Police bomb disposal crews need a tracked robot that goes to a suspect object in their place. It looks at the object, lifts it or fires the crew's own disruptor at it, and comes back. It works in streets, houses and car parks, in rain and splash, steered by camera over a trailing line or by radio.

It travels in a van and must pass ordinary doors. If a track comes off, it must still drive home. If its power dies, the crew must be able to move the arm aside and change the batteries with ordinary workshop tools. A stop button on the robot, or a lost link, must cut drive and arm power and hold the arm, while the cameras stay on. The disruptor must be dead until a key on the robot is turned.

A small shop for welded and machined work will build 30 a year. It can pay for a mould only where thousands of like pieces are needed. Its tumbler takes pieces up to 300 mm; larger edges need their own finishing.

| Need | Target or limit |
|---|---|
| Door opening, steered by camera | 800 mm |
| Stowed length, height | 1,700 mm, 1,250 mm |
| Mass (van lift) | 400 kg |
| Payload at full reach | 27 kg |
| Reach beyond the tracks; above ground | 1.6 m; 2.3 m |
| Working arc | 80° to each side |
| Jaw opening | 250 mm |
| Speed; ramp | 0.7 m/s; 15° |
| Ground clearance | 80 mm |
| Trailing line | 300 m |
| Supply; duty | 24 V, 2 kW; 2 h mixed work |
| Disruptor (crew's own) | 4.3 kg, 40 mm barrel, half-sine kick of 10 kN peak over 5 ms |

The designer's answer:

**What sets the sizes**

Three cases govern: 27 kg on the stretched arm, the disruptor's kick, and the ramp. I allow 27 kg for the upper arm, 23 for the forearm with its tool and 12 for wrist and hand. These are estimates, to be weighed.

**Getting through the door and home again**

1. *Six driven tyres inside removable tracks.* A track on a toothed sprocket would strand the robot once it came off. Here the tyres drive the track by friction on its ribbed back, and their pressure tensions it. Without tracks they run on the road.
2. *710 mm over the tracks.* That leaves 45 mm a side in the door. A full 800 mm would help sideways stability but leave no room to steer. The track centres stand 560 mm apart, with a 350 mm hull between.
3. *One 750 W motor a side, chained to all three axles.* A motor per wheel would need six gearboxes and brakes, and a wheel carrying most of the load would have only its own small motor. The motor gives 70 N m at 87 rpm; 15 to 30 teeth make about 135 N m and 43 rpm. On a 181 mm tyre radius that is 0.82 m/s and 2 × 135 / 0.181 = 1,490 N. The 15° ramp takes 363 × 9.81 × sin 15° = 920 N, before rolling losses.
4. *30 mm stub axles of 42CrMo4 in two 6206 bearings.* With the load ahead, a front wheel may carry half of 390 kg, 53 mm outside the outer bearing: 1,910 N × 53 mm gives 38 MPa in bending; with the arm slewed, even all 390 kg on one wheel would give 76. The middle axles' inner ends see most. If the end wheel on the motor's side takes all the peak torque, two chains pull the same way: 4 kN × 82 mm + 7.4 kN × 52 mm = 710 N m gives about 270 MPa, against a yield of 750.
5. *Moulded TPU track links.* At 38 a side, 30 robots use 2,280 a year, which justifies a mould. One screwed master pin opens each track.

**Keeping the weight behind the front axle**

6. *Welded aluminium hull, with steel where weight helps.* The sides are 10 mm 6061 and the belly is rolled 5 mm 5052. Battery tray, rear box and reel frame are mild steel, because they stand against the stretched arm. The batteries lie behind the middle axle for the same reason.
7. *Motor beds as cross members.* The chain pulls 300 N m / 76 mm = 4 kN at peak. A 15 mm bed welded to both sides leads it into them, so that the 5 mm belly doesn't carry it alone.

**A two-metre arm within a 1.7 m length**

8. *The arm folds back, then forward.* From shoulder to grip it measures 775 + 600 + 634 = 2,009 mm with the wrist extended. A single straight arm would overhang the van limit.
9. *A cranked elbow.* Its axis stands 159 mm above the upper arm's line. With the elbow on that line, the 120 mm forearm tube would lie inside the beam; now about 20 mm stays free between them.
10. *Welded 6061 box beams.* Near the upper arm's hand hole the stretched load gives about 0.7 kN m, or under 20 MPa.

**Torque in a slim joint**

11. *Shoulder.* The payload needs 27 × 9.81 × 2.01 = 530 N m, and the arm itself about 550. A final worm wheel at the wrist's tooth load of 4.9 kN would be 1,100 / 4,900 × 2 = 0.45 m across. So the worm comes first (15:1), and two strain wave reducers of 160:1, each in its own 138 mm barrel, share the output. The 300 W motor gives 0.96 × 15 × 0.75 × 160 × 0.65 = 1,120 N m; the reducers are good for 2 × 586 N m on average.
12. *Elbow.* It needs about 500 N m. The same layout with a 200 W motor and 120:1 sets gives 560. Worm, wheel, input shaft and input cap are common to both joints.
13. *Two reducers must not fight.* Each output cap has wide screw holes, takes its own reducer's angle, and is then clamped on a friction shim. Both sets start unstrained.
14. *Slewing.* A crossed roller ring carries about 1.1 kN m of tilt from the stretched load, and at worst 1.6 kN × 1.12 m = 1.8 kN m from the disruptor's kick with the arm raised. Its ten inner M5 screws on 97 mm then see 4 × 1,800 / (10 × 0.097) = 7.4 kN each, against a proof load of 13.8 kN in class 12.9, which leaves room for a preload above it. The gearmotor gives 72 × 50/17 = 210 N m.

| Joint | Needed, N m | Rated / peak, N m |
|---|---|---|
| Shoulder | 1,080 | 1,100 / 1,650 |
| Elbow | 500 | 550 / 900 |
| Wrist pitch | 200 | 280 / 360 |
| Slewing, at the kick | 355 | 200 / 400 |

**Hand and last 150 mm**

15. *A telescopic wrist.* It gives a straight push without moving three joints. At full stroke the payload puts 1.4 and 1.6 kN on the two acetal guides. At a friction of 0.3 that is 0.9 kN of drag, or about 1.0 with the hand's own weight, against the screw's rated 1,400 N.
16. *Parallel jaws.* One worm turns two wheels, each swinging a parallelogram of 135 mm links. Their swing from −6° to 85° opens the jaws 297 mm. Each finger has a vee for round things.

**Firing without upsetting the robot**

17. *A bought recoil mount of 75 mm stroke.* Bolted rigidly, the tool would pass 10 kN into the arm. The half-sine kick leaves (2/π × 50 N s)² / (2 × 5.3 kg) = 96 J in the tool and all that slides with it; 1.6 kN × 75 mm takes up 120 J. The mount passes on 1.6 kN: × 0.222 m = 355 N m at the slew, and × 0.882 m = 1,410 N m at the shoulder at worst. Both lie under the peaks. In a level shot the arm's weight works against the kick; in a shot straight up from a level upper arm it adds about 370 N m, which makes 1,780, over the shoulder's peak of 1,650. So the load limit must also keep the firing relays open in such poses.
18. *A wire of its own from the arming key.* With the key drawn, that core is grounded, whatever the software does.

**Line, power and stopping**

19. *Optical fibre.* The reel holds 365 m. No guide bends the fibre on less than 30 mm radius, and a slip clutch keeps it taut.
20. *Two 12 V, 80 Ah batteries in series.* Stop button and link watchdog both open the motor contactor; the spring brakes then close, and the cameras have their own feed. Three like axis boards sit in box, torso and forearm, which keeps the leads of the shoulder, wrist and hand motors short; the elbow's still run from the box. Service loops let the lid stand on the right track, still plugged in.
21. *A hexagon in the shoulder worm's end.* With the brake latched open, 2,400 × 60/360 = 400 turns of a cordless drill raise the arm 60° off the lid. Folded, it then stands near its balance. Before anyone reaches under it, the brake must be closed again and a prop pinned to two lugs, one on the torso and one under the upper arm, as the arm could fall either way. With the arm's 62 kg an assumed 0.2 m off balance, the prop, 0.17 m behind the shoulder's axis, carries 62 × 9.81 × 0.2 / 0.17 = 720 N. It is to be a 25 × 10 mm steel bar with holes 306 mm apart and two 10 mm pins, kept in the van with the spare batteries; only its lugs are drawn yet.

**Making**

- Hull, arm and boxes: laser-cut or sawn, some pieces bent or rolled, and welded; fork eyes are bored in line after welding.
- Joint cases: milled from 6061 plate. Barrels, hubs, axles and housings: turned, then milled, broached or drilled.
- Rim halves: spun. Track links: injection moulded.
- Large plates that a hand meets: hull sides, front deck, antenna plate and rear door are chamfered 0.3 mm after cutting. The edges of the upper arm and the reel's cheeks are broken as their welds are dressed, which isn't drawn. The lid and the two big hoods: filed.
- Bought: motors, strain wave sets, worms and their wheels, bearings, chains, tyres, cameras, radio, recoil mount.

**Assembly**

1. Weld the hull.
2. Fit the end axles, the drive motors, then the middle axles and chains.
3. Wrap and pin the tracks; fit trays, controller and batteries.
4. Build the slewing drive under the front deck, lower it in, and add the torso.
5. Add rear box, reel, lid and covers.
6. Build the shoulder; fit the upper arm with its elbow, then forearm and wrist.
7. Add mount and shoulder box, close the arm, then fit the camera head and plug in the outer cables.

**Check against the brief**

| Target | Verdict |
|---|---|
| Door 800 mm | Met: 710 mm |
| Length, height | Met: 1,510 mm; 1,094 mm to the whip antenna's tip |
| 400 kg | 363 kg as drawn; open until outriggers and ledge are weighed, which must share the 37 kg left |
| 27 kg at full reach | Ahead on level ground: not shown yet, as the shoulder's 2% rests on estimated weights and efficiencies; the hand holds it at best on a dry surface or in the vee; flat and wet: missed. To the side: missed |
| Reach | Met: 1.80 m beyond the tracks, 2.66 m up |
| Arc | Met: 90° each side, with less load |
| Jaws | Met: 297 mm |
| Speed | Met with the arm folded: 0.82 m/s; with it out, the load limit allows 0.1 m/s |
| Ramp 15° | Torque suffices; track grip to be tested. Only with the arm folded, as stretched ahead with 27 kg it would tip |
| Clearance | Met: 95 mm |
| Line | Met: 365 m. The radio is fitted; its range is to be tested |
| 24 V, 2 kW | Met as a continuous rating: 83 A. A turn on the spot draws an estimated 150 A for a short time, within the 175 A fuse |
| 2 h | To be tested: drawn in 2 h, lead-acid gives about two thirds of its 1.9 kWh, or 640 W on average at best |
| Disruptor | Fits; recoil to be tested |
| Rain and splash | To be tested |
| Lost track, dead power, stop, arming key | Provided; to be tested |

These weak spots stay open:

- **Sideways load.** Stretched out sideways with 27 kg, the centre of mass lies about 115 kg m / 390 kg = 0.29 m out, beyond the tyres' centre line at 0.28. So the controller's load limit stops any move that would take it more than 0.23 m out. By estimate that allows 27 kg at full reach up to 50° of slew, where 115 × sin 50° / 390 = 0.23 m, and 13 kg at 90°. To hold 27 kg at full reach over the whole arc, each side needs an outrigger that folds out by motor, as nobody may go near, and stows within the 710 mm; its reach and weight, within the 37 kg left, are to be worked out.
- **Slopes.** Stretched ahead with 27 kg, the robot would tip on about 10°, by estimate, and sooner if its brakes close at speed. So the load limit also reads the robot's tilt, and holds the tracks to 0.1 m/s while the arm is out. At 5°, half the tipping angle, it stops them and lets the arm only draw in. A stop from 0.1 m/s can lift the centre of mass by 0.1² / (2 × 9.81) = 0.5 mm; with that centre about 0.4 m up, tipping from 5° would take 1.5 mm.
- **Shoulder margin.** It is only about 2% at the rated torque, so the arm's weight must be held. Those 20 N m are 1 kg at the hand, which the ledge alone may use up. Arm and ledge must be weighed and the joint's torque measured; if it falls short, the shoulder needs a lighter arm or a stronger motor, up to the reducers' 1,172 N m.
- **Grip.** The jaws press with 220 N. Holding 27 kg by friction needs 265 / (2 × 220) = 0.6, which only a dry surface gives. Heavy things are carried in the lower finger's vee, with the hand rolled a quarter turn. The weight alone then puts 265 N × 0.135 m = 36 N m on that finger's wheel, of 40 at peak; the full grip would add 30, which is too much. So either the grip is eased to about 30 N once the load lies in the vee, which is to be tried, or that finger needs a larger wheel. Flat things don't sit in a vee, so 27 kg that is flat and wet is missed. One finger needs a broad ledge. How far it must reach under the load, so that this doesn't tip off, and how the jaws still close on small things are to be worked out, and it must be tried wet with 27 kg. Its weight comes off the shoulder's margin.

The model below doesn't have the outriggers or the ledge yet, and the firmware of the load and tilt limit is still to be written. No robot goes to a crew before all three are in and, like the prop, tried.

design.py (build123d, millimetres) builds the pieces and their assembly, and ends with product, the parts list, where each made piece names the folder of its shop programs. Its other words: bodies: what moves as one, the first standing still; joins: how the copies of a body hold; joints: a tree, each at 0 in the pose drawn; loops: pins that close a linkage; couples: gears, screws, belts and cables; rolls: how it runs on the floor; cables: drawn only; order: each copy with the way it comes from, and how far; show: about six seconds of the product at work; along: threaded on before the wire is fixed; yearly: how many are made in a year; spec: the ratings, loads, sizes and flows of such a product; drives: what moves each axis; tools: tool points with their payload; harnesses: wires and cables with their ends, holds and runs, cut to length. Part 1 of 6:

FILE: design.py
import math
from collections import namedtuple
from contextlib import contextmanager

from build123d import *

# Tracked bomb disposal robot. x points aft, y to the robot's right, z up. The arm is stowed.

# ---------------------------------------------------------------- materials and finishes
AL, AL_SHEET = "aluminium 6061-T6", "aluminium 5052-H32"
STEEL, C45, ALLOY, STAINLESS = "structural steel S355", "steel C45", "alloy steel 42CrMo4", "stainless steel 304"
BRONZE, ACETAL, WORM_STEEL = "phosphor bronze", "acetal (POM)", "case-hardening steel 16MnCr5"
MILD_STEEL = "mild steel S235"  # battery tray, rear box and reel frame: they take the knocks in reverse, and stand against the stretched arm
FOAM = "foam"  # closed-cell EPDM with an adhesive back
OLIVE, BLACK, YELLOW = "#57543f paint", "#1c1d20 paint", "#e9a21b paint"


def ring_of(circle, count, first=0.0, centre=(0, 0)):
    """Points spaced evenly on a circle of that diameter."""
    turns = [math.radians(first + 360 * k / count) for k in range(count)]
    return [(centre[0] + circle / 2 * math.cos(a), centre[1] + circle / 2 * math.sin(a)) for a in turns]


def grid_of(xs, ys):
    return [(x, y) for x in xs for y in ys]


# ---------------------------------------------------------------- threads and fits
PITCH = {3: 0.5, 4: 0.7, 5: 0.8, 6: 1, 8: 1.25, 10: 1.5, 12: 1.75, 18: 1.5, 22: 1.5}
CLEAR = {3: 3.4, 4: 4.5, 5: 5.5, 6: 6.6, 8: 9, 10: 11, 12: 13, 22: 22.5}  # 22.5: panel hole to IEC 60947-5-1
CAP_HEAD = {3: 5.5, 4: 7, 5: 8.5, 6: 10, 8: 13, 10: 16, 12: 18}
BUTTON_HEAD = {3: 5.7, 4: 7.6, 5: 9.5, 6: 10.5, 8: 14, 10: 17.5}
HEX_KEY = {3: 2.5, 4: 3, 5: 4, 6: 5, 8: 6, 10: 8, 12: 10}
SPANNER = {3: 5.5, 4: 7, 5: 8, 6: 10, 8: 13, 10: 16, 12: 18, 22: 27}
KEYS = {5: (5, 3, 2.3), 6: (6, 3.5, 2.8), 8: (7, 4, 3.3)}  # DIN 6885: width: height, depth in the shaft, depth in the hub
CLINCH = {4: (5.4, 7.9, 2), 6: (8.7, 11, 4)}  # self-clinching nuts: shank, body, height
SHOULDER_SCREWS = {8: (6, 11, 13, 5.5), 12: (10, 16, 18, 9)}  # ISO 7379: thread, its length, head, its height
PLUG_KEY, PLUG_LENGTH = {18: 8, 22: 10}, 10  # screw plugs to DIN 906
RIVET, RIVET_HOLE = 3, 3.1
SHEET = 3
EDGE_BREAK, FILED_EDGE = 0.3, 0.25  # on the cut edges that a hand meets
TIGHT, SNUG, SEAT = 0.006, 0.005, 0.01  # on the radius: a bearing's journal is m5 (a worm's at its lower end), its seat N7
HEXAGON_PLAY = 0.1  # across the flats of a driving hexagon; it comes off the shaft

# ---------------------------------------------------------------- running gear
MID_AXLE, AXLE_PITCH, AXLE_Z = -40, 412.5, 200  # the axles stand 26 chain pitches, and 5.5 track links, apart
AXLES = (MID_AXLE - AXLE_PITCH, MID_AXLE, MID_AXLE + AXLE_PITCH)
TRACK_Y, TRACK_WIDTH, TYRE_WIDTH = 280, 150, 110
RUN_LINKS, TURN_LINKS = 11, 8
LINK_PITCH = 2 * AXLE_PITCH / RUN_LINKS
PIN_LINE = LINK_PITCH / 2 / math.tan(math.pi / 2 / TURN_LINKS)  # from the axles to the plane of a link's pins
KNUCKLE, TRACK_PIN, PIN_RECESS = 15, 6, (10, 3)
LINK_EYES = {-1: TRACK_PIN - 0.08, 1: TRACK_PIN + 0.3}  # a pin is tight in the two eyes of one link, and turns in the three of the other
TYRE_R = PIN_LINE - KNUCKLE / 2  # as the track presses it in; free it is 4 more, which takes up 25 of track against 6 of play in the pins
RIM_SHEET, RIM_PILOT = 2.5, 50
RIM_LINE = [(RIM_PILOT / 2 + 0.2, 0), (70, 0), (83, 19), (85, 42), (99, 50)]  # the face that the tyre lies on
WHEEL_BOLTS = ring_of(100, 4, 45)
RIM_BOLTS = ring_of(94, 4)
VALVE_AT = (75.5, 0)
AXLE_D, AXLE_SPIGOT = 30, 72
AXLE_SCREWS = ring_of(94, 4, 45)
AXLE_BEARINGS, AXLE_END, HUB_END = (165, 219), 297, 298  # from the middle plane
CHAIN_PLANES = (151.5, 121.5, 91.5)
Chain = namedtuple("Chain", "pitch roller inside plate tooth pin width")
DRIVE_CHAIN, SMALL_CHAIN = Chain(15.875, 10.16, 9.65, 14.7, 9, 5.08, 19.6), Chain(8, 5, 3, 7.1, 2.8, 2.31, 8.6)  # ISO 606 10B-1 and 05B-1
DRIVE_OFFSET = 166  # motor shaft to middle axle, for 44 pitches
TENSIONERS, TENSIONER_THROW = grid_of((MID_AXLE - 280, MID_AXLE + 280), (143.9,)), 12
DRIVE_FEET, MOTOR_BED = grid_of((-52, 52), (-50, 74)), (-125, 80)

# ---------------------------------------------------------------- hull
HULL_HALF, HULL_PLATE = 175, 10
INNER = HULL_HALF - HULL_PLATE
BELLY_R, BELLY_SHEET = 98, 5
FLOOR = AXLE_Z - BELLY_R + BELLY_SHEET
NOSE_X, BAY_FRONT, BAY_REAR, BAY_TOP, STEP_Z = -525, -240, 400, 478, 262
DECK_Z, DECK_PLATE, DECK_FRONT = 385, 15, -545
LEDGER_HOLES, LEDGER_Y = (-90, -30, 30, 90), INNER - 10
LEDGER_SCREWS = grid_of(LEDGER_HOLES, (-LEDGER_Y, LEDGER_Y))
VISOR_SCREWS = grid_of((-532,), (-45, 45))
NOSE_UNITS = {"Drive camera": (0, 325), "Head lamp": (112, 325), "Intercom": (-105, 325)}
TOW_PLATE, TOW_EYE_AT, TOW_SPAN = 20, (0, 20), (-70, 75)
TOW_BACK, TOW_RIB, TOW_RIB_Y = AXLES[0] - BELLY_R - 8, 10, 34
ISOLATOR_AT, CHARGE_AT = (-125, 440), (125, 440)
HULL_VENTS = grid_of((0, 375), (330,))
LID_TOP = 505
GASKET, GASKET_FREE = 2, 3  # foam is drawn at its free thickness, and squeezed by a third
LID_LATCHES, BOX_LATCHES = grid_of((-145, 215), (487,)), grid_of((100, 298), (515,))
LATCH_SCREWS, KEEPER_RIVETS = [(0, -46), (0, -60)], [(-5, 0), (5, 0)]
BATTERY_X, BATTERY_Z, BATTERY_SIZE = (105, 275), 278, (170, 260, 208)
POWER_TRAY_X, POWER_TRAY_Z, POWER_TRAY_PLATE = -116, 295, 6
CONTROLLER_AT, CONTROLLER_FEET = (-115, 60), grid_of((-62, 62), (-72, 72))
POWER_AT, POWER_FEET = (-155, -106), grid_of((-55, 55), (0,))
FUSE_AT, UNIT_FEET = (-36, -105), [(-36, 0), (36, 0)]
BOX_FRONT, BOX_REAR, BOX_TOP = 78, 328, 645
BOX_SECTION = [(-HULL_HALF, LID_TOP), (-HULL_HALF, BOX_TOP), (90, BOX_TOP), (HULL_HALF, 592), (HULL_HALF, LID_TOP)]
BOX_SOCKETS = [(105, 540), (145, 540)]
LID_CLIPS, CLIP_SCREW = [(-170, 112), (-170, 152)], (0, -17)
BEACON_AT = (-125, 590)
KEY_AT, ARMING_KEY_AT, BREATHER_AT, COAMING = (100, 575), (50, 610), (0, 620), 25
BOARD_SIZE, BOARD_THICKNESS, BOARD_LIFT = (120, 96), 1.6, 8
BOARD_HOLES = grid_of((-55, 55), (-43, 43))
LID_BOARDS = [(225, -62), (225, 62)]
NUMBER_RIVETS = [(-38, 0), (38, 0)]
SIDE_NUMBER_AT, REAR_NUMBER_AT = (185, 555), (-5, 418)
DATA_PLATE_AT, DATA_RIVETS = (294, 615), [(-18, 0), (18, 0)]

# ---------------------------------------------------------------- rear box and reel
TAIL_X, TAIL_HALF, TAIL_BOTTOM, TAIL_TOP = 562, 195, 266, 493
TAIL_BOLTS = grid_of((-110, 0, 110), (290, 455))
TAIL_PORT, STOP_AT = (-142, 430), (515, 165)
DOOR_SCREWS, HINGE_Y, HINGE_RIVETS = grid_of((-165, 165), (480,)), (-110, 110), [(-16, 15), (16, 15)]
CONVERTER_AT, CONVERTER_FEET = (-20, 372), grid_of((-95, 95), (-45, 45))
REEL_LEFT, REEL_RIGHT, REEL_PLATE, REEL_FOOT, REEL_TOP = -130, 65, 6, TAIL_TOP + 6, 822
REEL_BOLTS = grid_of((505, 527), (-105, 40))
REEL_PORT = (516, -30)
SPOOL_AT, SPOOL_Y, SPOOL_WIDTH = (565, 712), -45, 116
SPOOL_SCREWS = ring_of(60, 3, 60)
REEL_EARS = [(0, -30), (0, 30)]
RADIO_AT, RADIO_POSTS = (540, 782), [(500, 735), (500, 610)]
ANTENNAS = [(530, 148), (530, -148)]
COAX_PORT, WHIP_PORT = (493, 804), (530, 762)
GUIDE_X, GUIDE_Y, GUIDE_SPAN, GUIDE_BAR_Z, GUIDE_COLLAR_Z = 662, -25, (445, 782), 770, 615
GUIDE_WALL, GUIDE_PLUG, GUIDE_SCREWS = 3, (6.9, 20), (GUIDE_SPAN[0] + 10, GUIDE_SPAN[1] - 10)
FIBRE_BEND = 30  # the least radius of all that the tether runs over
FIBRE_LINE, PULLEY_Z, KEEPER_WINDOW, BELL_THROAT = FIBRE_BEND + 1.5, 828, 160, 10.5
SWIVEL_PIN, SWIVEL_COLLAR, SWIVEL_LENGTH = 12, 2, 18
TRAVERSE_X, TRAVERSE_STROKE, TRAVERSE_EYE, TRAVERSE_SCREWS = 511, 112, (45, 0, -10), [(0, -72), (0, 74)]
GUIDE_BORE = 2 * (GUIDE_WALL - 10, 10 - GUIDE_WALL)

# ---------------------------------------------------------------- torso
SLEW_X, SLEW_Z, SLEW_WIDTH = -395, 397, 22
SLEW_OUTER, SLEW_INNER = ring_of(148, 10), ring_of(97, 10)
SLEW_MODULE, SLEW_TEETH, SLEW_PINION_TEETH, SLEW_PINION_ANGLE = 2.5, 50, 17, 135
SLEW_PINION = ring_of(SLEW_MODULE * (SLEW_TEETH + SLEW_PINION_TEETH), 1, SLEW_PINION_ANGLE, (SLEW_X, 0))[0]
SLEW_MOTOR_Z, SLEW_MOTOR_SCREWS = 342, ring_of(62, 4)
SLEW_POSTS, POST_SPIGOT, SLEW_HEXAGON = [(-503, 22), (-503, 118), (-420, 118)], (14, 3), 19
SLEW_STOPS = [ring_of(194, 1, side * 106, (SLEW_X, 0))[0] for side in (-1, 1)]  # the lug meets them 3 degrees past the range
TORSO_FRONT, TORSO_REAR, TORSO_HALF, TORSO_Z, TORSO_TOP, TORSO_PLATE = -495, -290, 80, 440, 570, 15
TORSO_SIDE, TORSO_SCREWS = 20, (-470, -420, -365, -315)
PROP_Y, PROP_Z, PROP_ALONG = 72, 530, 240  # the prop's lugs: their right face, height on the torso, and place along the upper arm
BROW_SCREWS = grid_of((-38, 38), (542,))
SHELF_SCREWS = grid_of((-392, -340, -302), (541,))
POD_INNER, POD_OUTER, POD_Z, POD_TOP = -165, -294, TORSO_TOP + 10, 775
POD_SECTION = [(-405, POD_Z), (-405, 625), (-318, POD_TOP), (-112, POD_TOP), (-112, POD_Z)]
POD_POSTS = [(-388, 596), (-308, 758), (-129, 758), (-129, 596)]
POD_BOARD, POD_PORT, TORSO_PORT = (-225, 685), (-335, -215), (-345, 505)
POD_INLET = (-305, 602)
POD_BUFFER = (-245, 602)
PAN_AT, PAN_SCREWS, TILT_HEIGHT, TILT_POSE = (-272, -229), ring_of(68, 4, 45), 155, 60

# ---------------------------------------------------------------- arm
SHOULDER_AT, ARM_RISE, FOREARM_DROP = (-440, 0, 650), 6, 4
ELBOW_ALONG, ELBOW_ABOVE, FOREARM_LENGTH = 758, 159, 600
Worm = namedtuple("Worm", "module pitch_d starts teeth half_length")
JOINT_WORM, WRIST_WORM, GRIP_WORM = Worm(1.5, 18, 2, 30, 11), Worm(3, 25, 1, 38, 21), Worm(1.5, 18, 1, 30, 11)
Pitch = namedtuple("Pitch", "name barrel end spline spline_w cup cup_end circle screw seat boss pilot hub_circle hub_screw bearing bearing_z flats seal cap cap_pilot cap_circle cap_screw cap_hole motor_face ratio")
SHOULDER = Pitch("Shoulder", 138, 139, 135, 17, 101, 76, 120, 6, 110, 64, 32, 50, 10, (65, 90, 17), 86, 41, (70, 95, 10), 112, 72, 94, 8, 10, 80, 160)
ELBOW = Pitch("Elbow", 114, 104, 110, 14, 80, 68, 100, 5, 80, 52, 26, 40, 8, (50, 65, 7), 76, 36, (55, 70, 8), 98, 68, 84, 6, 7.5, 80, 120)
BEARINGS = {"6206": (30, 62, 16), "6002": (15, 32, 9), "6304": (20, 52, 15), "6809": (45, 58, 7), "6905": (25, 42, 9),
            "7001": (12, 28, 8), "7002": (15, 32, 9), "32913": SHOULDER.bearing, "71810": ELBOW.bearing}
SEATS = {number: round(outer - 2 * SEAT, 2) for number, (_, outer, _) in BEARINGS.items()}
WORM_BORE, WRIST_WORM_BORE, WORM_SHIM = 28.01, 32.01, 0.5  # H7: the outer rings slide, and shims set the pair
FRICTION_SHIM, CAP_SEAT, BEARING_RIB, HUB_NOSE = 0.2, 0.5, 3, 0.5
CUP_BOSS, CUP_PIN = 7, (5, 12)
CASE_HALF, SPLINE_Z, FORK_PLATE, CAP_FLANGE, PACKER = 33, 30, 10, 6, 20
INPUT_CAP_SCREWS = ring_of(62, 3, 90)
MOTOR_SCREWS = grid_of((-26, 26), (-26, 26))
SHOULDER_FEET = grid_of((-42, 62), (-21, 21))
ELBOW_BOLTS = [(31, -138), (31, -117), (31, -96)]  # along the beam and above it, from the elbow
ELBOW_COVER_SCREWS = grid_of((-130, -100), (0,))
ROOT_START, ROOT_END, ROOT_STEP, ROOT_BOTTOM, ROOT_WALL = 90, 400, 460, -65, 290
BEAM_TOP, BEAM_BOTTOM, BEAM_END, BEAM_PLATE, ARM_SHEET = 82, 2, ELBOW_ALONG + 50, 8, 6
BEAM_HALF = CASE_HALF + PACKER + 0.3  # the elbow's leg slides into a weldment
ARM_SOCKETS, BEAM_SOCKET, FORK_SOCKET = [(170, 25), (145, -10)], (505, 42), (120, 0)
HAND_HOLE, HAND_SCREWS, BEAM_HAND_X, FOREARM_HAND_X = (-44, 44, -32, 32, 12), grid_of((-51, 51), (-38, 38)), 525, 142
TERMINALS = [(-18, -20), (-18, 10)]
FOREARM_HALF, FOREARM_WALL, FOREARM_TUBE = 60, 5, (80, 468)
SPACER_AT, CAMERA_PORT = (150, 0), (215, 30)
FOREARM_PORT, BOARD_GROMMET = (374, 26), (32, FOREARM_WALL, 12)
FOREARM_VENT, FOREARM_SEAL_X, FOREARM_SEAL, WRIST_LEAD = (25, -25), 428, 6, (-38, 14)
NUT_PLATE, NUT_PLATE_HALF = 8, 48
CHEEK_PLATE, CHEEK_R, CHEEK_LENGTH = 10, 61, 206
WRIST_CAP_FACE = (26, 30)
WRIST_CASE_R, WRIST_CASE_CIRCLE = 74, 136
CHEEK_SCREWS = grid_of((-190, -145), (-36, 0, 36))
CHEEK_POSTS, CHEEK_RING, CHEEK_PORT = [(-160, 38), (-112, -38)], ring_of(110, 4, 45), (-43, 0)
ANGLE_SCREWS = [(0, -28), (0, 28)]
COVER_SPAN, COVER_Y, FOREARM_BOARD = (222, 500), 123, (290, 0)
COVER_POSTS, BULKHEAD_AT = grid_of((357,), (-47, 47)), 150
HOOD_SECTION = [(340, FOREARM_HALF), (405, 114), (557, 114)]
WRIST_SLANT, WRIST_WHEEL_Y, WRIST_CASE_TOP, WRIST_MOTOR_FACE = 26, 93, 122, 60
WRIST_MOTOR_SCREWS = grid_of((-18, 18), (-18, 18))
TOOL_AT, TOOL_TUBE, TOOL_ARMS, TOOL_PLATE, TOOL_SCREW = (-222, 108), 40, (232, 326), 15, 29  # the open fingers pass inside its tubes
TOOL_BED, TOOL_BED_EDGE, RECOIL = FOREARM_HALF - 1, -182, 75
MOUNT_SPAN, MOUNT_Y = (226, 426), -163
MOUNT_SCREWS = grid_of((264, 309, 360), (MOUNT_Y,))
CLAMP_SCREWS = grid_of([x + TOOL_PLATE / 2 for x in TOOL_ARMS], (TOOL_AT[0] - TOOL_SCREW, TOOL_AT[0] + TOOL_SCREW))
ARM_CAMERA_AT = (-110, 128)

# ---------------------------------------------------------------- wrist and gripper, along the tool from the pitch axis
SLEEVE, SLEEVE_WALL, SLEEVE_SPAN = 80, 5, (-86, 178)
SLIDE, SLIDE_WALL, SLIDE_SPAN, STROKE = 60, 4, (-52, 180), 150
TRUNNION_SCREWS, TRUNNION_DOWELS, DOWEL, DOWEL_SEAT = ring_of(56, 6, 30), ring_of(52, 3), (8, 16), 7.98
EXTEND_MOTOR_Z, EXTEND_MOTOR_SCREWS = 59.8, ring_of(28, 2)  # for 28 pitches with a little slack
EXTEND_CHAIN_Z, EXTEND_PIN_Z = -18.2, -12.7  # from the sleeve's rear end
TAIL_COVER_SCREWS, GUARD_DEPTH = grid_of((-31, 31), (30,)), 18
NUT_SCREWS = ring_of(40, 4, 45)
GUIDE_SCREW_X, FRONT_GUIDE, REAR_GUIDE = 168, 20, 22  # at full stroke the guides span 112
THRUST_BEARING = (0.9, 6.4)  # from the sleeve's rear end
HEAD_X, HEAD_DEPTH, HEAD_SCREWS = 188, 50, grid_of((-37, 37), (-37, 37))
ROLL_MODULE, ROLL_TEETH, ROLL_PINION_TEETH = 1.5, 52, 34
ROLL_MOTOR_Y = -ROLL_MODULE * (ROLL_TEETH + ROLL_PINION_TEETH) / 2
ROLL_MOTOR_SCREWS = ring_of(33, 4, 45)
GRIP_MOTOR_SCREWS = ring_of(26, 4, 45)
FLANGE_X, FLANGE_SCREWS = 265, ring_of(54, 2, 25) + ring_of(54, 2, -25)
GRIP_X, GRIP_LINK, GRIP_SHUT, GRIP_OPEN = 303, 135, -6, 85
GRIP_HEXAGON, WRIST_HEXAGON = 14, 21
STAGGER = (-25, 30)  # from an inner link's pin to the outer link's
PALM_GAP, PALM_PLATE, FINGER_HALF, LINK_PLATE = 20, 5, 12.75, 6
PALM_SCREWS, NOSE_SCREWS = grid_of((FLANGE_X + 6,), (-37, 37)), grid_of((GRIP_X + 43,), (-7, 7))


# ================================================================ features shared by the pieces
CUT, ORIGIN = Mode.SUBTRACT, [(0, 0)]
PIECES = {}


def name_of(function):
    return function.__name__.removeprefix("make_").replace("_", " ").capitalize()


def made(material, finish, **words):
    """Enters a made piece in the parts list."""
    def enter(function):
        PIECES[name_of(function)] = {"folder": function.__name__.removeprefix("make_"), "material": material, "finish": finish, **words}
        return function
    return enter


def bought(sold_as, grams, finish, material="steel", threads=(), **words):
    """Enters a bought piece in the parts list."""
    def enter(function):
        PIECES[name_of(function)] = {"bought": sold_as, "grams": grams, "finish": finish, "material": material, "threads": list(threads), **words}
        return function
    return enter


def threads_at(d, start, end, at=ORIGIN, male=False, plane=Plane.XY):
    spot = lambda p, z: list(plane.from_local_coords((*p, z)))
    return [{"male": male, "d": d, "pitch": PITCH[d], "from": spot(p, start), "to": spot(p, end)} for p in at]


def shifted(points, by):
    return [(x + by[0], y + by[1]) for x, y in points]


def outline(*points):
    """A closed outline; a third number rounds that corner."""
    with BuildSketch(mode=Mode.PRIVATE) as shape:
        with BuildLine():
            Polyline(*[p[:2] for p in points], close=True)
        make_face()
        for x, y, *radius in points:
            if radius:
                fillet(shape.vertices().sort_by_distance((x, y, 0))[0], radius[0])
    return shape.sketch


def oblong(x0, x1, y0, y1, radius=0):
    return outline(*[(x, y, radius) if radius else (x, y) for x, y in ((x0, y0), (x1, y0), (x1, y1), (x0, y1))])


def hexagon(flats):
    return outline(*ring_of(flats / math.cos(math.pi / 6), 6))


def beside(points, distance):
    """An open line moved to its right."""
    ways = [(Vector(b) - Vector(a)).normalized() for a, b in zip(points, points[1:])]
    rights = [Vector(w.Y, -w.X) for w in ways]
    moved = [Vector(p) + (a + b) * (distance / (1 + a.dot(b))) for p, a, b in zip(points, rights[:1] + rights, rights + rights[-1:])]
    return [(p.X, p.Y) for p in moved]


def bent(points, right, left):
    """An open line with a radius at each corner: one for turns to the right, one for turns to the left."""
    turns = [(Vector(b) - Vector(a)).cross(Vector(c) - Vector(b)).Z for a, b, c in zip(points, points[1:], points[2:])]
    return [points[0], *[(*p, left if turn > 0 else right) for p, turn in zip(points[1:], turns)], points[-1]]


def strip(points, thickness=SHEET, radius=4):
    """The section of a bent sheet that lies to the right of a line."""
    return outline(*bent(points, radius + thickness, radius), *bent(beside(points, thickness), radius, radius + thickness)[::-1])


def within(points, thickness=SHEET, radius=4):
    """The end wall that fits inside such a bent sheet."""
    return outline(*bent(beside(points, thickness), radius, radius + thickness))


def slab(sketch, start, end, plane=Plane.XY, mode=Mode.ADD):
    extrude(plane.offset(start) * sketch, amount=end - start, dir=plane.z_dir, mode=mode)


def block(x0, x1, y0, y1, z0, z1, radius=0, mode=Mode.ADD):
    slab(oblong(x0, x1, y0, y1, radius), z0, z1, mode=mode)


def rod(d, start, end, at=ORIGIN, plane=Plane.XY, mode=Mode.ADD):
    with BuildSketch(mode=Mode.PRIVATE) as rounds:
        with Locations(*at):
            Circle(d / 2)
    slab(rounds.sketch, start, end, plane, mode)


def holes(d, start, end, at=ORIGIN, plane=Plane.XY):
    rod(d, start, end, at, plane, CUT)


def tapped(m, face, end, at=ORIGIN, plane=Plane.XY):
    """Blind threads; the core hole goes three pitches further."""
    holes(m, face, end, at, plane)
    holes(round(m - PITCH[m], 1), face, end + math.copysign(3 * PITCH[m], end - face), at, plane)


def countersunk(m, face, end, at=ORIGIN, plane=Plane.XY):
    """Through holes for ISO 10642 heads."""
    holes(CLEAR[m], face, end, at, plane)
    with Locations(*[plane.location * Pos(*p, face) * Rot(0 if end > face else 180, 0, 0) for p in at]):
        Cone(1.12 * m, CLEAR[m] / 2, 1.12 * m - CLEAR[m] / 2, align=(Align.CENTER, Align.CENTER, Align.MIN), mode=CUT)


def chamfered(points):
    """A closed line; a third number chamfers that corner."""
    line = []
    for before, here, after in zip(points[-1:] + points[:-1], points, points[1:] + points[:1]):
        corner = Vector(here[:2])
        cuts = [corner + (Vector(p[:2]) - corner).normalized() * here[2] for p in (before, after)] if len(here) > 2 else [corner]
        line += [(p.X, p.Y) for p in cuts]
    return [p for p, q in zip(line, line[1:] + line[:1]) if math.dist(p, q) > 1e-6]


def turned(*points, mode=Mode.ADD):
    """A half section of (radius, z) or (radius, z, chamfer), revolved about z."""
    revolve(Plane.XZ * outline(*chamfered(list(points))), Axis.Z, mode=mode)


def bush(bore, d, start, end, edge=0.5):
    turned((bore / 2, start, edge), (d / 2, start, edge), (d / 2, end, edge), (bore / 2, end, edge))


def deburr(sheet):
    """Breaks the cut edges of a hood that is bent along x and open below; too large for the tumbler, it is filed by hand."""
    faces = sheet.faces()
    cut = faces.group_by(Axis.X)[0] + faces.group_by(Axis.X)[-1] + faces.group_by(Axis.Z)[0]
    chamfer(cut.edges(), FILED_EDGE)


def break_edges(plate):
    """Chamfers the outline of a large plate on both faces, before it is drilled."""
    faces = plate.faces().group_by(Axis.Z)
    cut = faces[0] + faces[-1]
    chamfer(cut.edges(), EDGE_BREAK)


def keyseat(shaft, width, middle, length):
    with BuildSketch(mode=Mode.PRIVATE) as seat:
        with Locations((0, middle)):
            SlotOverall(length, width, rotation=90)
    slab(seat.sketch, shaft / 2 - KEYS[width][1], shaft / 2, Plane.YZ, CUT)


def keyway(bore, width, start, end):
    block(0, bore / 2 + KEYS[width][2], -width / 2, width / 2, start, end, mode=CUT)


def gear_outline(module, teeth, helix=0.0, backlash=0.1, addendum=1.0):
    """Involute teeth of 20 degrees in the transverse plane, with a tooth on +x."""
    slant = math.cos(math.radians(helix))
    pitch_r, pressure = module * teeth / 2 / slant, math.atan(math.tan(math.radians(20)) / slant)
    base, root, tip = pitch_r * math.cos(pressure), pitch_r - 1.25 * module, pitch_r + addendum * module
    involute = lambda a: math.tan(a) - a
    half = lambda r: math.pi / 2 / teeth - backlash / 2 / pitch_r + involute(pressure) - involute(math.acos(min(base / r, 1)))
    spot = lambda r, a: (r * math.cos(a), r * math.sin(a))
    radii = [max(base, root) + (tip - max(base, root)) * f for f in (0, 0.1, 0.3, 0.6, 1)]
    gap = 2 * math.pi / teeth
    with BuildLine(mode=Mode.PRIVATE) as tooth:
        for side in (-1, 1):
            Spline(*[spot(r, side * half(r)) for r in radii])
            if base > root:
                Line(spot(root, side * half(root)), spot(base, side * half(base)))
        ThreePointArc(spot(tip, -half(tip)), spot(tip, 0), spot(tip, half(tip)))
        ThreePointArc(spot(root, half(root)), spot(root, gap / 2), spot(root, gap - half(root)))
    return Face(Wire([Rot(0, 0, 360 * k / teeth) * edge for k in range(teeth) for edge in tooth.edges()]))


def lead_angle(worm):
    return math.degrees(math.asin(worm.starts * worm.module / worm.pitch_d))


def lead_of(worm):
    return math.pi * worm.pitch_d * math.tan(math.radians(lead_angle(worm)))


def wheel_radius(worm):
    return worm.module * worm.teeth / 2 / math.cos(math.radians(lead_angle(worm)))


def centres_of(worm):
    return wheel_radius(worm) + worm.pitch_d / 2


def groove_width(worm, above):
    """Width of a worm's groove so far above its pitch line, backlash included."""
    return lead_of(worm) / worm.starts / 2 + 0.1 * worm.module + 2 * above * math.tan(math.radians(20))


def worm_thread(worm):
    """Cuts the right-hand thread; a groove crosses +x at z = 0."""
    lead, r = lead_of(worm), worm.pitch_d / 2
    low, high = -1.25 * worm.module, 1.1 * worm.module
    section = Plane.XZ * outline(*[(r + h, side * groove_width(worm, h) / 2) for h, side in ((low, -1), (high, -1), (high, 1), (low, 1))])
    turn = Solid.sweep(section.face(), Wire([Edge.make_helix(lead, lead, r)]), is_frenet=True)
    reach = math.ceil(worm.half_length / lead + 0.5)
    for start in range(worm.starts):
        for k in range(-reach, reach):
            add(Pos(0, 0, k * lead) * Rot(0, 0, 360 * start / worm.starts) * turn, mode=CUT, clean=False)


def worm_blank(worm, journal, collar, seat, start, end):
    """Half section: a journal, a collar up to the seat of each bearing, and the threaded middle."""
    r, tip = journal / 2 + SNUG, worm.pitch_d / 2 + worm.module
    half = [(tip, worm.half_length, 1), (collar / 2, worm.half_length), (collar / 2, seat), (r, seat)]
    return [(0, start), (r, start, 0.5), *[(x, -z, *edge) for x, z, *edge in half[::-1]], *half, (r, end, 0.5), (0, end)]


def wheel_teeth(worm, width):
    """A throated rim with a tooth on +x. Its gaps curve round the worm, as cut by a larger hob; their flanks are drawn straight"""
    r, m, hob = wheel_radius(worm), worm.module, 0.8 * worm.pitch_d
    rod(2 * r + 3 * m, -width / 2, width / 2)
    Torus(r + hob, hob - m, mode=CUT)
    flank = [(hob + 1.25 * m, 0.4 * m), (hob - 1.6 * m, (1.5 + 0.12 * worm.starts) * m)]
    section = outline(*flank, *[(x, -y) for x, y in flank[::-1]])
    gap = Pos(r + hob, 0) * Rot(-lead_angle(worm), 0, 0) * Solid.revolve(section.face().rotate(Axis.Y, 120), 120, Axis.Y)
    with PolarLocations(0, worm.teeth, 180 / worm.teeth):
        add(gap, mode=CUT)


def sold_worm(worm):
    return f"worm, module {worm.module}, pitch diameter {worm.pitch_d}, {worm.starts}-start, case-hardened and ground, ends finished to order"


def sold_wheel(worm, bronze):
    return f"throated worm wheel, module {worm.module}, {worm.teeth} teeth, for a {worm.starts}-start worm, {bronze}, bore finished to order"


# ================================================================ hull: one TIG weldment, with a bolted front deck
@made(AL, OLIVE)
def make_hull_side():
    with BuildPart() as side:
        slab(outline((-510, 95, 20), (430, 95, 20), (475, 140, 20), (475, STEP_Z), (BAY_REAR, STEP_Z), (BAY_REAR, BAY_TOP), (BAY_FRONT, BAY_TOP),
                     (BAY_FRONT, DECK_Z), (DECK_FRONT, DECK_Z), (-570, 350, 20), (-570, 155, 20)), 0, HULL_PLATE)
        break_edges(side)
        for x in AXLES:
            holes(AXLE_SPIGOT, 0, HULL_PLATE, [(x, AXLE_Z)])
            holes(8, 0, HULL_PLATE, shifted(AXLE_SCREWS, (x, AXLE_Z)))
        holes(8, 0, HULL_PLATE, TENSIONERS)
        holes(CLEAR[12], 0, HULL_PLATE, HULL_VENTS)
        for latch in LID_LATCHES + BOX_LATCHES:
            holes(4, 0, HULL_PLATE, shifted(LATCH_SCREWS, latch))
    return side.part


NOSE_TURN = 140
NOSE_SETBACK = BELLY_R * math.tan(math.radians(NOSE_TURN / 2))
NOSE_CORNER = (AXLES[0] - NOSE_SETBACK, AXLE_Z - BELLY_R)
BELLY_SECTION = [(AXLES[2] + BELLY_R, STEP_Z - 6), (AXLES[2] + BELLY_R, AXLE_Z - BELLY_R), NOSE_CORNER, *ring_of(2 * NOSE_SETBACK + 2, 1, 180 - NOSE_TURN, NOSE_CORNER)]


@made(AL_SHEET, OLIVE)
def make_belly():
    with BuildPart() as belly:
        slab(strip(BELLY_SECTION, BELLY_SHEET, BELLY_R - BELLY_SHEET), -INNER, INNER)
    return belly.part


@made(AL, OLIVE)
def make_nose_wall():
    foot = AXLE_Z + math.sqrt(BELLY_R ** 2 - (NOSE_X + 6 - AXLES[0]) ** 2)
    with BuildPart() as wall:
        block(-INNER, INNER, foot, DECK_Z, 0, 6)
        holes(CLEAR[12], 0, 6, list(NOSE_UNITS.values()))
    return wall.part


@made(AL, OLIVE)
def make_front_bulkhead():
    with BuildPart() as wall:
        block(-INNER, INNER, STEP_Z + 2, BAY_TOP, 0, HULL_PLATE)
        block(-140, 140, 305, 375, 0, HULL_PLATE, 25, CUT)  # cable way
        holes(CLEAR[22], 0, HULL_PLATE, [ISOLATOR_AT, CHARGE_AT])
    return wall.part


@made(AL, OLIVE)
def make_rear_bulkhead():
    with BuildPart() as wall:
        block(-INNER, INNER, STEP_Z - 6, BAY_TOP, 0, HULL_PLATE)
        holes(8, 0, HULL_PLATE, TAIL_BOLTS)
        holes(32, 0, HULL_PLATE, [TAIL_PORT])
    return wall.part


@made(AL, OLIVE)
def make_tail_shelf():
    with BuildPart() as shelf:
        block(BAY_REAR, AXLES[2] + BELLY_R, -INNER, INNER, 0, 6)
    return shelf.part


@made(AL, OLIVE)
def make_deck_ledger():
    with BuildPart() as bar:
        block(-105, 105, -10, 10, -10, 10)
        holes(8, -10, 10, grid_of(LEDGER_HOLES, (0,)))
    return bar.part


@made(AL, OLIVE)
def make_motor_bed():  # a cross member, which leads the chain's peak pull of 4 kN into both hull sides at 40 MPa
    with BuildPart() as bed:
        block(*MOTOR_BED, -INNER, INNER, 0, 15)
        holes(10, 0, 15, DRIVE_FEET)
    return bed.part


BATTERY_TRAY_SECTION = [(BATTERY_X[1] + 92, 22), (BATTERY_X[1] + 92, -SHEET), (BATTERY_X[0] - 92, -SHEET), (BATTERY_X[0] - 92, 22)]
STRAP_SHEET, STRAP_HALF, STRAP_TOP = (2, 2.5), BATTERY_SIZE[1] / 2 + 4.5, BATTERY_SIZE[2] + 2  # thickness and bend radius
STRAP_SECTION = [(1 - INNER, 2), (-STRAP_HALF, 2), (-STRAP_HALF, STRAP_TOP), (STRAP_HALF, STRAP_TOP), (STRAP_HALF, 2), (INNER - 1, 2)]
VISOR_SECTION = [(-635, 26), (-635, SHEET), (-518, SHEET)]


@made(MILD_STEEL, OLIVE)
def make_battery_tray():
    with BuildPart() as tray:
        slab(strip(BATTERY_TRAY_SECTION), 0.5 - INNER, INNER - 0.5, Plane.XZ)
        holes(CLEAR[8], -SHEET, 0, shifted(LEDGER_SCREWS, (sum(BATTERY_X) / 2, 0)))
    return tray.part


@made(STAINLESS, "stainless steel")
def make_battery_strap():
    with BuildPart() as strap:
        slab(strip(STRAP_SECTION, *STRAP_SHEET), -15, 15, Plane.YZ)
        holes(CLEAR[8], 0, 2, grid_of((0,), (-LEDGER_Y, LEDGER_Y)))
    return strap.part


@made(AL, OLIVE)
def make_power_tray():
    with BuildPart() as tray:
        block(POWER_TRAY_X - 110, POWER_TRAY_X + 110, 0.5 - INNER, INNER - 0.5, -POWER_TRAY_PLATE, 0, 5)
        holes(CLEAR[8], -POWER_TRAY_PLATE, 0, shifted(LEDGER_SCREWS[2:6], (POWER_TRAY_X, 0)))
        holes(5, -POWER_TRAY_PLATE, 0, shifted(CONTROLLER_FEET, CONTROLLER_AT) + shifted(POWER_FEET, POWER_AT) + shifted([p[::-1] for p in UNIT_FEET], FUSE_AT))
        block(-185, -35, -66, -24, -POWER_TRAY_PLATE, 0, 15, CUT)  # motor leads
    return tray.part


@made(AL, "#a9adb0 paint")
def make_tow_plate():
    with BuildPart() as plate:
        block(-40, 40, *TOW_SPAN, 0, TOW_PLATE, 6)
        holes(12, 0, TOW_PLATE, [TOW_EYE_AT])
    return plate.part


@made(AL, OLIVE)
def make_tow_rib():  # two of them saddle the belly's nose and reach the nose wall: a snatch of 8.5 kN is under 20 MPa in their welds
    low, high = [AXLE_Z + z for z in TOW_SPAN]
    with BuildPart() as rib:
        slab(outline((TOW_BACK, low), (-502, 108), (-490, 125), (NOSE_X, 255), (NOSE_X, 292), (NOSE_X - 8, 292), (TOW_BACK, high)), 0, TOW_RIB)
        holes(2 * BELLY_R, 0, TOW_RIB, [(AXLES[0], AXLE_Z)])
    return rib.part


@made(AL, OLIVE)
def make_front_deck():
    with BuildPart() as deck:
        slab(outline((DECK_FRONT, -HULL_HALF, 8), (BAY_FRONT, -HULL_HALF), (BAY_FRONT, HULL_HALF), (DECK_FRONT, HULL_HALF, 8)), 0, DECK_PLATE)
        break_edges(deck)
        holes(134, 0, DECK_PLATE, [(SLEW_X, 0)])
        holes(165.1, SLEW_Z - DECK_Z, DECK_PLATE, [(SLEW_X, 0)])  # centres the slewing ring
        holes(5, 0, DECK_PLATE, shifted(SLEW_OUTER, (SLEW_X, 0)))
        holes(CLEAR[8], 0, DECK_PLATE, shifted(LEDGER_SCREWS, (SLEW_X, 0)))
        holes(8, 0, DECK_PLATE, SLEW_POSTS)
        holes(POST_SPIGOT[0], 0, POST_SPIGOT[1], SLEW_POSTS)
        holes(CLEAR[12], 0, DECK_PLATE, SLEW_STOPS)
        holes(12, 0, 5, [SLEW_PINION])  # clears the pinion's screw
        with Locations((*SLEW_PINION, 5)):
            Cone(6, 0, 3.6, align=(Align.CENTER, Align.CENTER, Align.MIN), mode=CUT)
        holes(6, 0, DECK_PLATE, VISOR_SCREWS)
    return deck.part


@made(AL_SHEET, OLIVE)
def make_visor():
    with BuildPart() as visor:
        slab(strip(VISOR_SECTION), -70, 70, Plane.XZ)
        holes(CLEAR[6], 0, SHEET, VISOR_SCREWS)
    return visor.part


# ================================================================ lid and electronics box
LID_SECTION = [(-HULL_HALF, BAY_TOP + GASKET), (-HULL_HALF, LID_TOP), (HULL_HALF, LID_TOP), (HULL_HALF, BAY_TOP + GASKET)]
SLOPE = Vector(0, *BOX_SECTION[3]) - Vector(0, *BOX_SECTION[2])
PANEL = Plane(Vector((BOX_FRONT + BOX_REAR) / 2, *BOX_SECTION[2]) + SLOPE / 2, x_dir=(1, 0, 0), z_dir=(0, -SLOPE.Z, SLOPE.Y))
PANEL_SCREWS, PANEL_PORT = grid_of((-88, 88), (-26, 26)), (-55, 0)


@made(FOAM, "black rubber")
def make_lid_gasket():
    with BuildPart() as gasket:
        block(BAY_FRONT, BAY_REAR, -HULL_HALF, HULL_HALF, 0, GASKET_FREE, 2)
        block(BAY_FRONT + HULL_PLATE, BAY_REAR - HULL_PLATE, -INNER, INNER, 0, GASKET_FREE, 3, CUT)
    return gasket.part


@made(AL_SHEET, OLIVE)
def make_lid():
    with BuildPart() as lid:
        slab(strip(LID_SECTION), BAY_FRONT, BAY_REAR, Plane.YZ)
        deburr(lid)
        for x, y in ((212, 141), (262, -141)):
            block(x - 30, x + 30, y - 19, y + 19, LID_TOP - SHEET, LID_TOP, 15, CUT)  # cable ways
        holes(CLINCH[6][0], LID_TOP - SHEET, LID_TOP, shifted(LID_CLIPS, CLIP_SCREW))
        for centre in LID_BOARDS:
            holes(3, LID_TOP - SHEET, LID_TOP, shifted(BOARD_HOLES, centre))
        for latch in LID_LATCHES:
            holes(RIVET_HOLE, -HULL_HALF, HULL_HALF, shifted(KEEPER_RIVETS, latch), Plane.XZ)
    return lid.part


@made(AL_SHEET, OLIVE)
def make_lid_end():
    with BuildPart() as end:
        slab(within(LID_SECTION), 0, SHEET)
    return end.part


@made(AL_SHEET, OLIVE)
def make_box_front():
    with BuildPart() as wall:
        slab(within(BOX_SECTION, SHEET + GASKET, 2), 0, SHEET)
        holes(CLEAR[22], 0, SHEET, BOX_SOCKETS)
        holes(CLEAR[12], 0, SHEET, [BREATHER_AT])
    return wall.part


@made(AL_SHEET, OLIVE)
def make_box_rear():
    with BuildPart() as wall:
        slab(within(BOX_SECTION, SHEET + GASKET, 2), 0, SHEET)
        holes(CLEAR[22], 0, SHEET, [KEY_AT, ARMING_KEY_AT])
        holes(CLEAR[12], 0, SHEET, [BEACON_AT])
    return wall.part


@made(AL_SHEET, OLIVE)
def make_box_coaming():
    with BuildPart() as coaming:
        block(BOX_FRONT + SHEET, BOX_REAR - SHEET, LID_TOP, LID_TOP + COAMING, 0, SHEET)
    return coaming.part


@bought("self-adhesive EPDM foam tape 9 x 3, 1.6 m", 8, "black rubber", FOAM)
def make_box_seal():  # one closed loop inside the cover
    rim = LID_TOP + COAMING
    with BuildPart() as tape:
        slab(strip(beside(BOX_SECTION, SHEET), GASKET_FREE, 1), BOX_FRONT, BOX_REAR, Plane.YZ)
        block(BOX_FRONT + 9, BOX_REAR - 9, -HULL_HALF, HULL_HALF, rim, BOX_TOP, mode=CUT)
        block(BOX_FRONT, BOX_REAR, -HULL_HALF, HULL_HALF, LID_TOP, rim - 9, mode=CUT)
    return tape.part


@made(AL_SHEET, OLIVE)
def make_box_cover():
    with BuildPart() as cover:
        slab(strip(BOX_SECTION), BOX_FRONT, BOX_REAR, Plane.YZ)
        deburr(cover)
        holes(CLINCH[4][0], -SHEET, 0, PANEL_SCREWS, PANEL)
        holes(24, -SHEET, 0, [PANEL_PORT], PANEL)
        holes(RIVET_HOLE, -HULL_HALF, SHEET - HULL_HALF, shifted(NUMBER_RIVETS, SIDE_NUMBER_AT), Plane.XZ)
        holes(RIVET_HOLE, HULL_HALF - SHEET, HULL_HALF, shifted(DATA_RIVETS, DATA_PLATE_AT), Plane.XZ)
        for latch in BOX_LATCHES:
            holes(RIVET_HOLE, -HULL_HALF, HULL_HALF, shifted(KEEPER_RIVETS, latch), Plane.XZ)
    return cover.part


@made(AL_SHEET, YELLOW)
def make_side_number_plate():
    with BuildPart() as plate:
        block(-45, 45, -22, 22, 0, 1, 3)
        holes(RIVET_HOLE, 0, 1, NUMBER_RIVETS)
    return plate.part


@made(AL_SHEET, YELLOW)
def make_rear_number_plate():
    with BuildPart() as plate:
        block(-70, 70, -33, 33, 0, 1, 3)
        holes(RIVET_HOLE, 0, 1, NUMBER_RIVETS)
    return plate.part


@made(AL_SHEET, "aluminium")
def make_data_plate():
    with BuildPart() as plate:
        block(-24, 24, -18, 18, 0, 1, 3)
        holes(RIVET_HOLE, 0, 1, DATA_RIVETS)
    return plate.part


@made(AL_SHEET, YELLOW)
def make_warning_plate():
    with BuildPart() as plate:
        block(-36, 36, -17, 17, 0, 1, 3)
        holes(RIVET_HOLE, 0, 1, DATA_RIVETS)
    return plate.part


# ================================================================ axles, wheels and tracks; z runs outward from the middle plane
@made(STEEL, OLIVE)
def make_axle_housing():
    (inner, outer), seat = AXLE_BEARINGS, 31 - SEAT
    with BuildPart() as housing:
        turned((seat, inner, 0.5), (AXLE_SPIGOT / 2 - 0.02, inner, 1), (AXLE_SPIGOT / 2 - 0.02, HULL_HALF), (56, HULL_HALF, 0.5), (56, HULL_HALF + 10, 1), (38, HULL_HALF + 10),
               (38, 246, 1), (seat, 246, 1), (seat, outer), (28, outer), (28, inner + 16), (seat, inner + 16))  # for two 6206 and the seal
        holes(CLEAR[8], HULL_HALF, HULL_HALF + 10, AXLE_SCREWS)
    return housing.part


def axle(start, sprockets):
    r, collar = AXLE_D / 2 + TIGHT, (AXLE_BEARINGS[0] + 16, AXLE_BEARINGS[1])
    turned((0, start), (r, start, 1), (r, collar[0]), (18, collar[0], 0.5), (18, collar[1], 0.5), (r, collar[1]), (r, AXLE_END, 1), (0, AXLE_END))
    keyseat(AXLE_D, 8, *sprockets)
    keyseat(AXLE_D, 8, *HUB_KEY)
    tapped(10, start, start + 22)
    tapped(10, AXLE_END, AXLE_END - 22)


END_AXLE, MIDDLE_AXLE, HUB_KEY = (118, (137, 32)), (67, (111, 80)), (268, 50)  # inner end; middle and length of the keys


@made(ALLOY, "bright steel")
def make_end_axle():
    with BuildPart() as shaft:
        axle(*END_AXLE)
    return shaft.part


@made(ALLOY, "bright steel")
def make_middle_axle():
    with BuildPart() as shaft:
        axle(*MIDDLE_AXLE)
    return shaft.part

@made(C45, "zinc steel")
def make_axle_spacer():
    with BuildPart() as spacer:
        bush(AXLE_D + 0.1, 41, 0, 9)
        keyway(AXLE_D, 8, 0, 9)
    return spacer.part


@made(ACETAL, "white plastic")
def make_chain_tensioner():  # an eccentric under the lower run, turned up as the chain wears
    with BuildPart() as eccentric:
        rod(40, 0, 55)
        holes(CLEAR[8], 0, 55, [(TENSIONER_THROW, 0)])
    return eccentric.part


@made(STAINLESS, "stainless steel")
def make_end_washer():
    with BuildPart() as washer:
        rod(54, 0, 8)
        countersunk(10, 8, 0)
    return washer.part


@made(C45, OLIVE)
def make_wheel_hub():
    nose, face = AXLE_BEARINGS[1] + 16, TRACK_Y - RIM_SHEET
    with BuildPart() as hub:
        turned((AXLE_D / 2 + 0.02, nose, 0.5), (20, nose, 1), (20, 250), (26, 250, 1), (26, face - 15), (60, face - 15, 1), (60, face, 1),
               (RIM_PILOT / 2, face), (RIM_PILOT / 2, HUB_END, 1), (AXLE_D / 2 + 0.02, HUB_END, 0.5))
        keyway(AXLE_D, 8, nose, HUB_END)
        holes(12, face - 15, face, WHEEL_BOLTS)
        holes(17, face - 15, face, RIM_BOLTS)  # no spanner gets at the rim's nuts while the wheel is on
    return hub.part


@made("stainless steel 303", "stainless steel")
def make_hub_cap():
    with BuildPart() as cap:
        turned((5.5, 0), (19.5, 0, 0.5), (19.5, 16, 4), (9, 16, 0.5), (9, 5), (5.5, 5))
    return cap.part


@made("steel DC01", OLIVE)
def make_rim_half():
    with BuildPart() as rim:
        revolve(Plane.XZ * strip(RIM_LINE[::-1], RIM_SHEET, 5), Axis.Z)
        holes(CLEAR[12], 0, RIM_SHEET, WHEEL_BOLTS)
        holes(CLEAR[8], 0, RIM_SHEET, RIM_BOLTS)
        holes(9, 0, 30, [VALVE_AT])
    return rim.part


@bought("pneumatic tyre 14 x 4.50 with chevron lugs, 6 ply, inner tube and valve, 370 x 110, 250 kg", 2900, "#2b2b2d rubber", "rubber NR")
def make_tyre():
    half, crown = TYRE_WIDTH / 2, TYRE_R - 12
    side = [*bent(RIM_LINE, 5, 5 + RIM_SHEET)[2:], (101, half - 2), (135, half, 60), (crown, half - 8, 14)]
    with BuildPart(mode=Mode.PRIVATE) as lug:
        slab(outline((-24, -4), (-8, -4), (22, half), (4, half)), crown - 26, TYRE_R + 1, Plane.YZ)
        turned((0, -5), (TYRE_R, -5), (TYRE_R, half - 1, 4), (0, half - 1), mode=Mode.INTERSECT)
    with BuildPart() as tyre:
        revolve(Plane.XZ * outline((76.5, 9.5), *side, *[(r, -z, *rest) for r, z, *rest in side[::-1]], (76.5, -9.5)), Axis.Z)
        with PolarLocations(0, 14):
            add(lug.part)
        with PolarLocations(0, 14, 180 / 14):
            add(lug.part.mirror(Plane.XY))
        rod(8, 3, 40, [VALVE_AT])  # the tyres' pressure tensions the track
    return tyre.part


def horn_grooves(side):  # a horn and its foot are ribbed toward the tyre, for even walls
    for x0, x1, floor in ((1.8, 12.6, 5), (20.3, 26.5, 3)):
        for end in (-1, 1):
            block(*sorted((end * x0, end * x1)), *sorted((side * (TYRE_WIDTH / 2 - 1), side * (TRACK_WIDTH / 2 - 5))), -80, floor, mode=CUT)


@made("TPU", "#333336 rubber")
def make_track_link():  # 64 Shore D: the rated pull of 720 N is 1.2 MPa in its eyes, which stretches them by 0.5%
    half, r, tread = TRACK_WIDTH / 2, KNUCKLE / 2, AXLE_Z - PIN_LINE
    knuckles = {1: [(-half, -51), (-14, 14), (51, half)], -1: [(-50.5, -14.5), (14.5, 50.5)]}
    with BuildPart() as link:
        block(r + 0.7 - LINK_PITCH / 2, LINK_PITCH / 2 - r - 0.7, -half, half, -r, r)
        for end, spans in knuckles.items():
            pin = end * LINK_PITCH / 2
            for y0, y1 in spans:
                block(*sorted((pin, pin - end * KNUCKLE)), y0, y1, -r, r)
                rod(KNUCKLE, y0, y1, [(pin, 0)], Plane.XZ)
        block(-19, 19, -half, half, r, tread)  # cleat
        for y in range(-60, 61, 20):  # its chevrons
            slab(outline((-19, y - 7), (0, y + 3), (19, y - 7), (19, y - 3), (0, y + 7), (-19, y - 3)), tread - 2, tread, mode=CUT)
        horn = outline((-15, -r), (-20, -30, 40), (-15, -62, 14), (15, -62, 14), (20, -30, 40), (15, -r))
        for side in (-1, 1):  # guide horns, with 1 mm of play on the tyre
            slab(horn, side * (TYRE_WIDTH / 2 + 0.5), side * half, Plane.XZ)
            slab(outline((side * half, -40), (side * half, -63), (side * (half - 8), -63)), -25, 25, Plane.YZ, CUT)
            holes(PIN_RECESS[0], side * (half - PIN_RECESS[1]), side * half, [(LINK_PITCH / 2, 0)], Plane.XZ)
            horn_grooves(-side)
        for x, y in grid_of((-21, -7, 7, 21), range(-42, 43, 21)):  # pockets, whose ribs the tyre's tread grips
            block(x - 5.5, x + 5.5, y - 8, y + 8, -r, r - (2.5 if abs(x) < 19 else 4.5), mode=CUT)
        for end, d in LINK_EYES.items():
            holes(d, -half, half, [(end * LINK_PITCH / 2, 0)], Plane.XZ)
    return link.part


PIN_GRIP, PIN_HEAD = TRACK_WIDTH / 2 - 2.8, (9, 2)


@made(STAINLESS, "#4a4a4c steel", set=True)
def make_track_pin():
    with BuildPart() as pin:
        rod(TRACK_PIN, -PIN_GRIP, PIN_GRIP)
        for end in (-1, 1):
            rod(PIN_HEAD[0], end * PIN_GRIP, end * (PIN_GRIP + PIN_HEAD[1]))
    return pin.part


@made(STAINLESS, "#4a4a4c steel")
def make_master_pin():  # opens the track: a screw takes the place of the second head
    with BuildPart() as pin:
        rod(TRACK_PIN, -PIN_GRIP, PIN_GRIP)
        rod(PIN_HEAD[0], PIN_GRIP, PIN_GRIP + PIN_HEAD[1])
        tapped(4, -PIN_GRIP, 10 - PIN_GRIP)
    return pin.part


# ================================================================ rear box
TAIL_SECTION = [(-TAIL_HALF, TAIL_BOTTOM), (-TAIL_HALF, TAIL_TOP), (TAIL_HALF, TAIL_TOP), (TAIL_HALF, TAIL_BOTTOM)]
TAIL_EDGE = TAIL_X - SHEET - GASKET
DOOR_FACE = [(y, min(z, TAIL_TOP - 0.5)) for y, z in TAIL_SECTION]  # clears the reel's base


@made(MILD_STEEL, OLIVE)
def make_rear_box_shell():
    with BuildPart() as shell:
        slab(strip(TAIL_SECTION), BAY_REAR, TAIL_EDGE, Plane.YZ)
        deburr(shell)
        holes(CLEAR[8], TAIL_TOP - SHEET, TAIL_TOP, REEL_BOLTS)
        holes(32, TAIL_TOP - SHEET, TAIL_TOP, [REEL_PORT])
        holes(CLEAR[22], TAIL_TOP - SHEET, TAIL_TOP, [STOP_AT])
    return shell.part


@made(MILD_STEEL, OLIVE)
def make_rear_box_back():
    with BuildPart() as wall:
        slab(within(TAIL_SECTION), 0, 6)
        holes(CLEAR[8], 0, 6, TAIL_BOLTS)
        holes(32, 0, 6, [TAIL_PORT])
        holes(5, 0, 6, shifted(CONVERTER_FEET, CONVERTER_AT))
    return wall.part


@made(MILD_STEEL, OLIVE)
def make_rear_box_floor():
    with BuildPart() as floor:
        block(BAY_REAR + 6, TAIL_EDGE, SHEET - TAIL_HALF, TAIL_HALF - SHEET, 0, SHEET)
        holes(RIVET_HOLE, 0, SHEET, [(TAIL_X - back, y + across) for y in HINGE_Y for across, back in HINGE_RIVETS])
    return floor.part


@made(MILD_STEEL, OLIVE)
def make_door_lintel():  # stands proud of the shell, as the door's stop
    with BuildPart() as bar:
        block(-185, 185, -10, 10, -10, 10)
        holes(6, -10, 10, [(y, 0) for y, _ in DOOR_SCREWS])
    return bar.part


@made(FOAM, "black rubber")
def make_door_gasket():
    with BuildPart() as gasket:
        slab(within(DOOR_FACE, 0, 7), 0, GASKET_FREE)
        block(8 - TAIL_HALF, TAIL_HALF - 8, TAIL_BOTTOM + 8, TAIL_TOP - SHEET, 0, GASKET_FREE, 2, CUT)
    return gasket.part


@made(MILD_STEEL, OLIVE)
def make_rear_door():
    with BuildPart() as door:
        slab(within(DOOR_FACE, 0, 7), 0, SHEET)
        break_edges(door)
        holes(CLEAR[6], 0, SHEET, DOOR_SCREWS)
        holes(RIVET_HOLE, 0, SHEET, shifted(NUMBER_RIVETS, REAR_NUMBER_AT) + [p for y in HINGE_Y for p in shifted(HINGE_RIVETS, (y, TAIL_BOTTOM))])
    return door.part


# ================================================================ fibre reel
@made(MILD_STEEL, OLIVE)
def make_reel_base():
    left, right = REEL_LEFT - REEL_PLATE, REEL_RIGHT + REEL_PLATE
    with BuildPart() as base:
        slab(outline((487, left), (625, left), (625, GUIDE_Y - 15, 5), (GUIDE_X - 10, GUIDE_Y - 15), (GUIDE_X - 10, GUIDE_Y + 15), (625, GUIDE_Y + 15, 5), (625, right), (487, right)), 0, 6)
        holes(CLEAR[8], 0, 6, REEL_BOLTS)
        holes(32, 0, 6, [REEL_PORT])
    return base.part


def reel_cheek():
    slab(outline((487, REEL_FOOT), (625, REEL_FOOT), (652, GUIDE_BAR_Z - 15), (652, 802, 10), (612, 802, 6), (600, REEL_TOP), (468, REEL_TOP), (468, 700, 20), (487, 660, 20)), 0, REEL_PLATE)
    holes(23, 0, REEL_PLATE, [SPOOL_AT])
    holes(16, 0, REEL_PLATE, [COAX_PORT])
    holes(4, 0, REEL_PLATE, shifted(REEL_EARS, SPOOL_AT))


@made(MILD_STEEL, OLIVE)
def make_left_reel_cheek():
    with BuildPart() as cheek:
        reel_cheek()
        block(559, 571, 575, 605, 0, REEL_PLATE, 5, CUT)  # for the fibre's fixed end
    return cheek.part


@made(MILD_STEEL, OLIVE)
def make_right_reel_cheek():
    with BuildPart() as cheek:
        reel_cheek()
        holes(5, 0, REEL_PLATE, RADIO_POSTS + shifted(UNIT_FEET, RADIO_AT))
        block(510, 542, 560, 625, 0, REEL_PLATE, 14, CUT)  # cable way
    return cheek.part


@made(MILD_STEEL, OLIVE)
def make_reel_guard():
    with BuildPart() as guard:
        block(REEL_LEFT, REEL_RIGHT, REEL_FOOT, 655, 0, SHEET)
    return guard.part
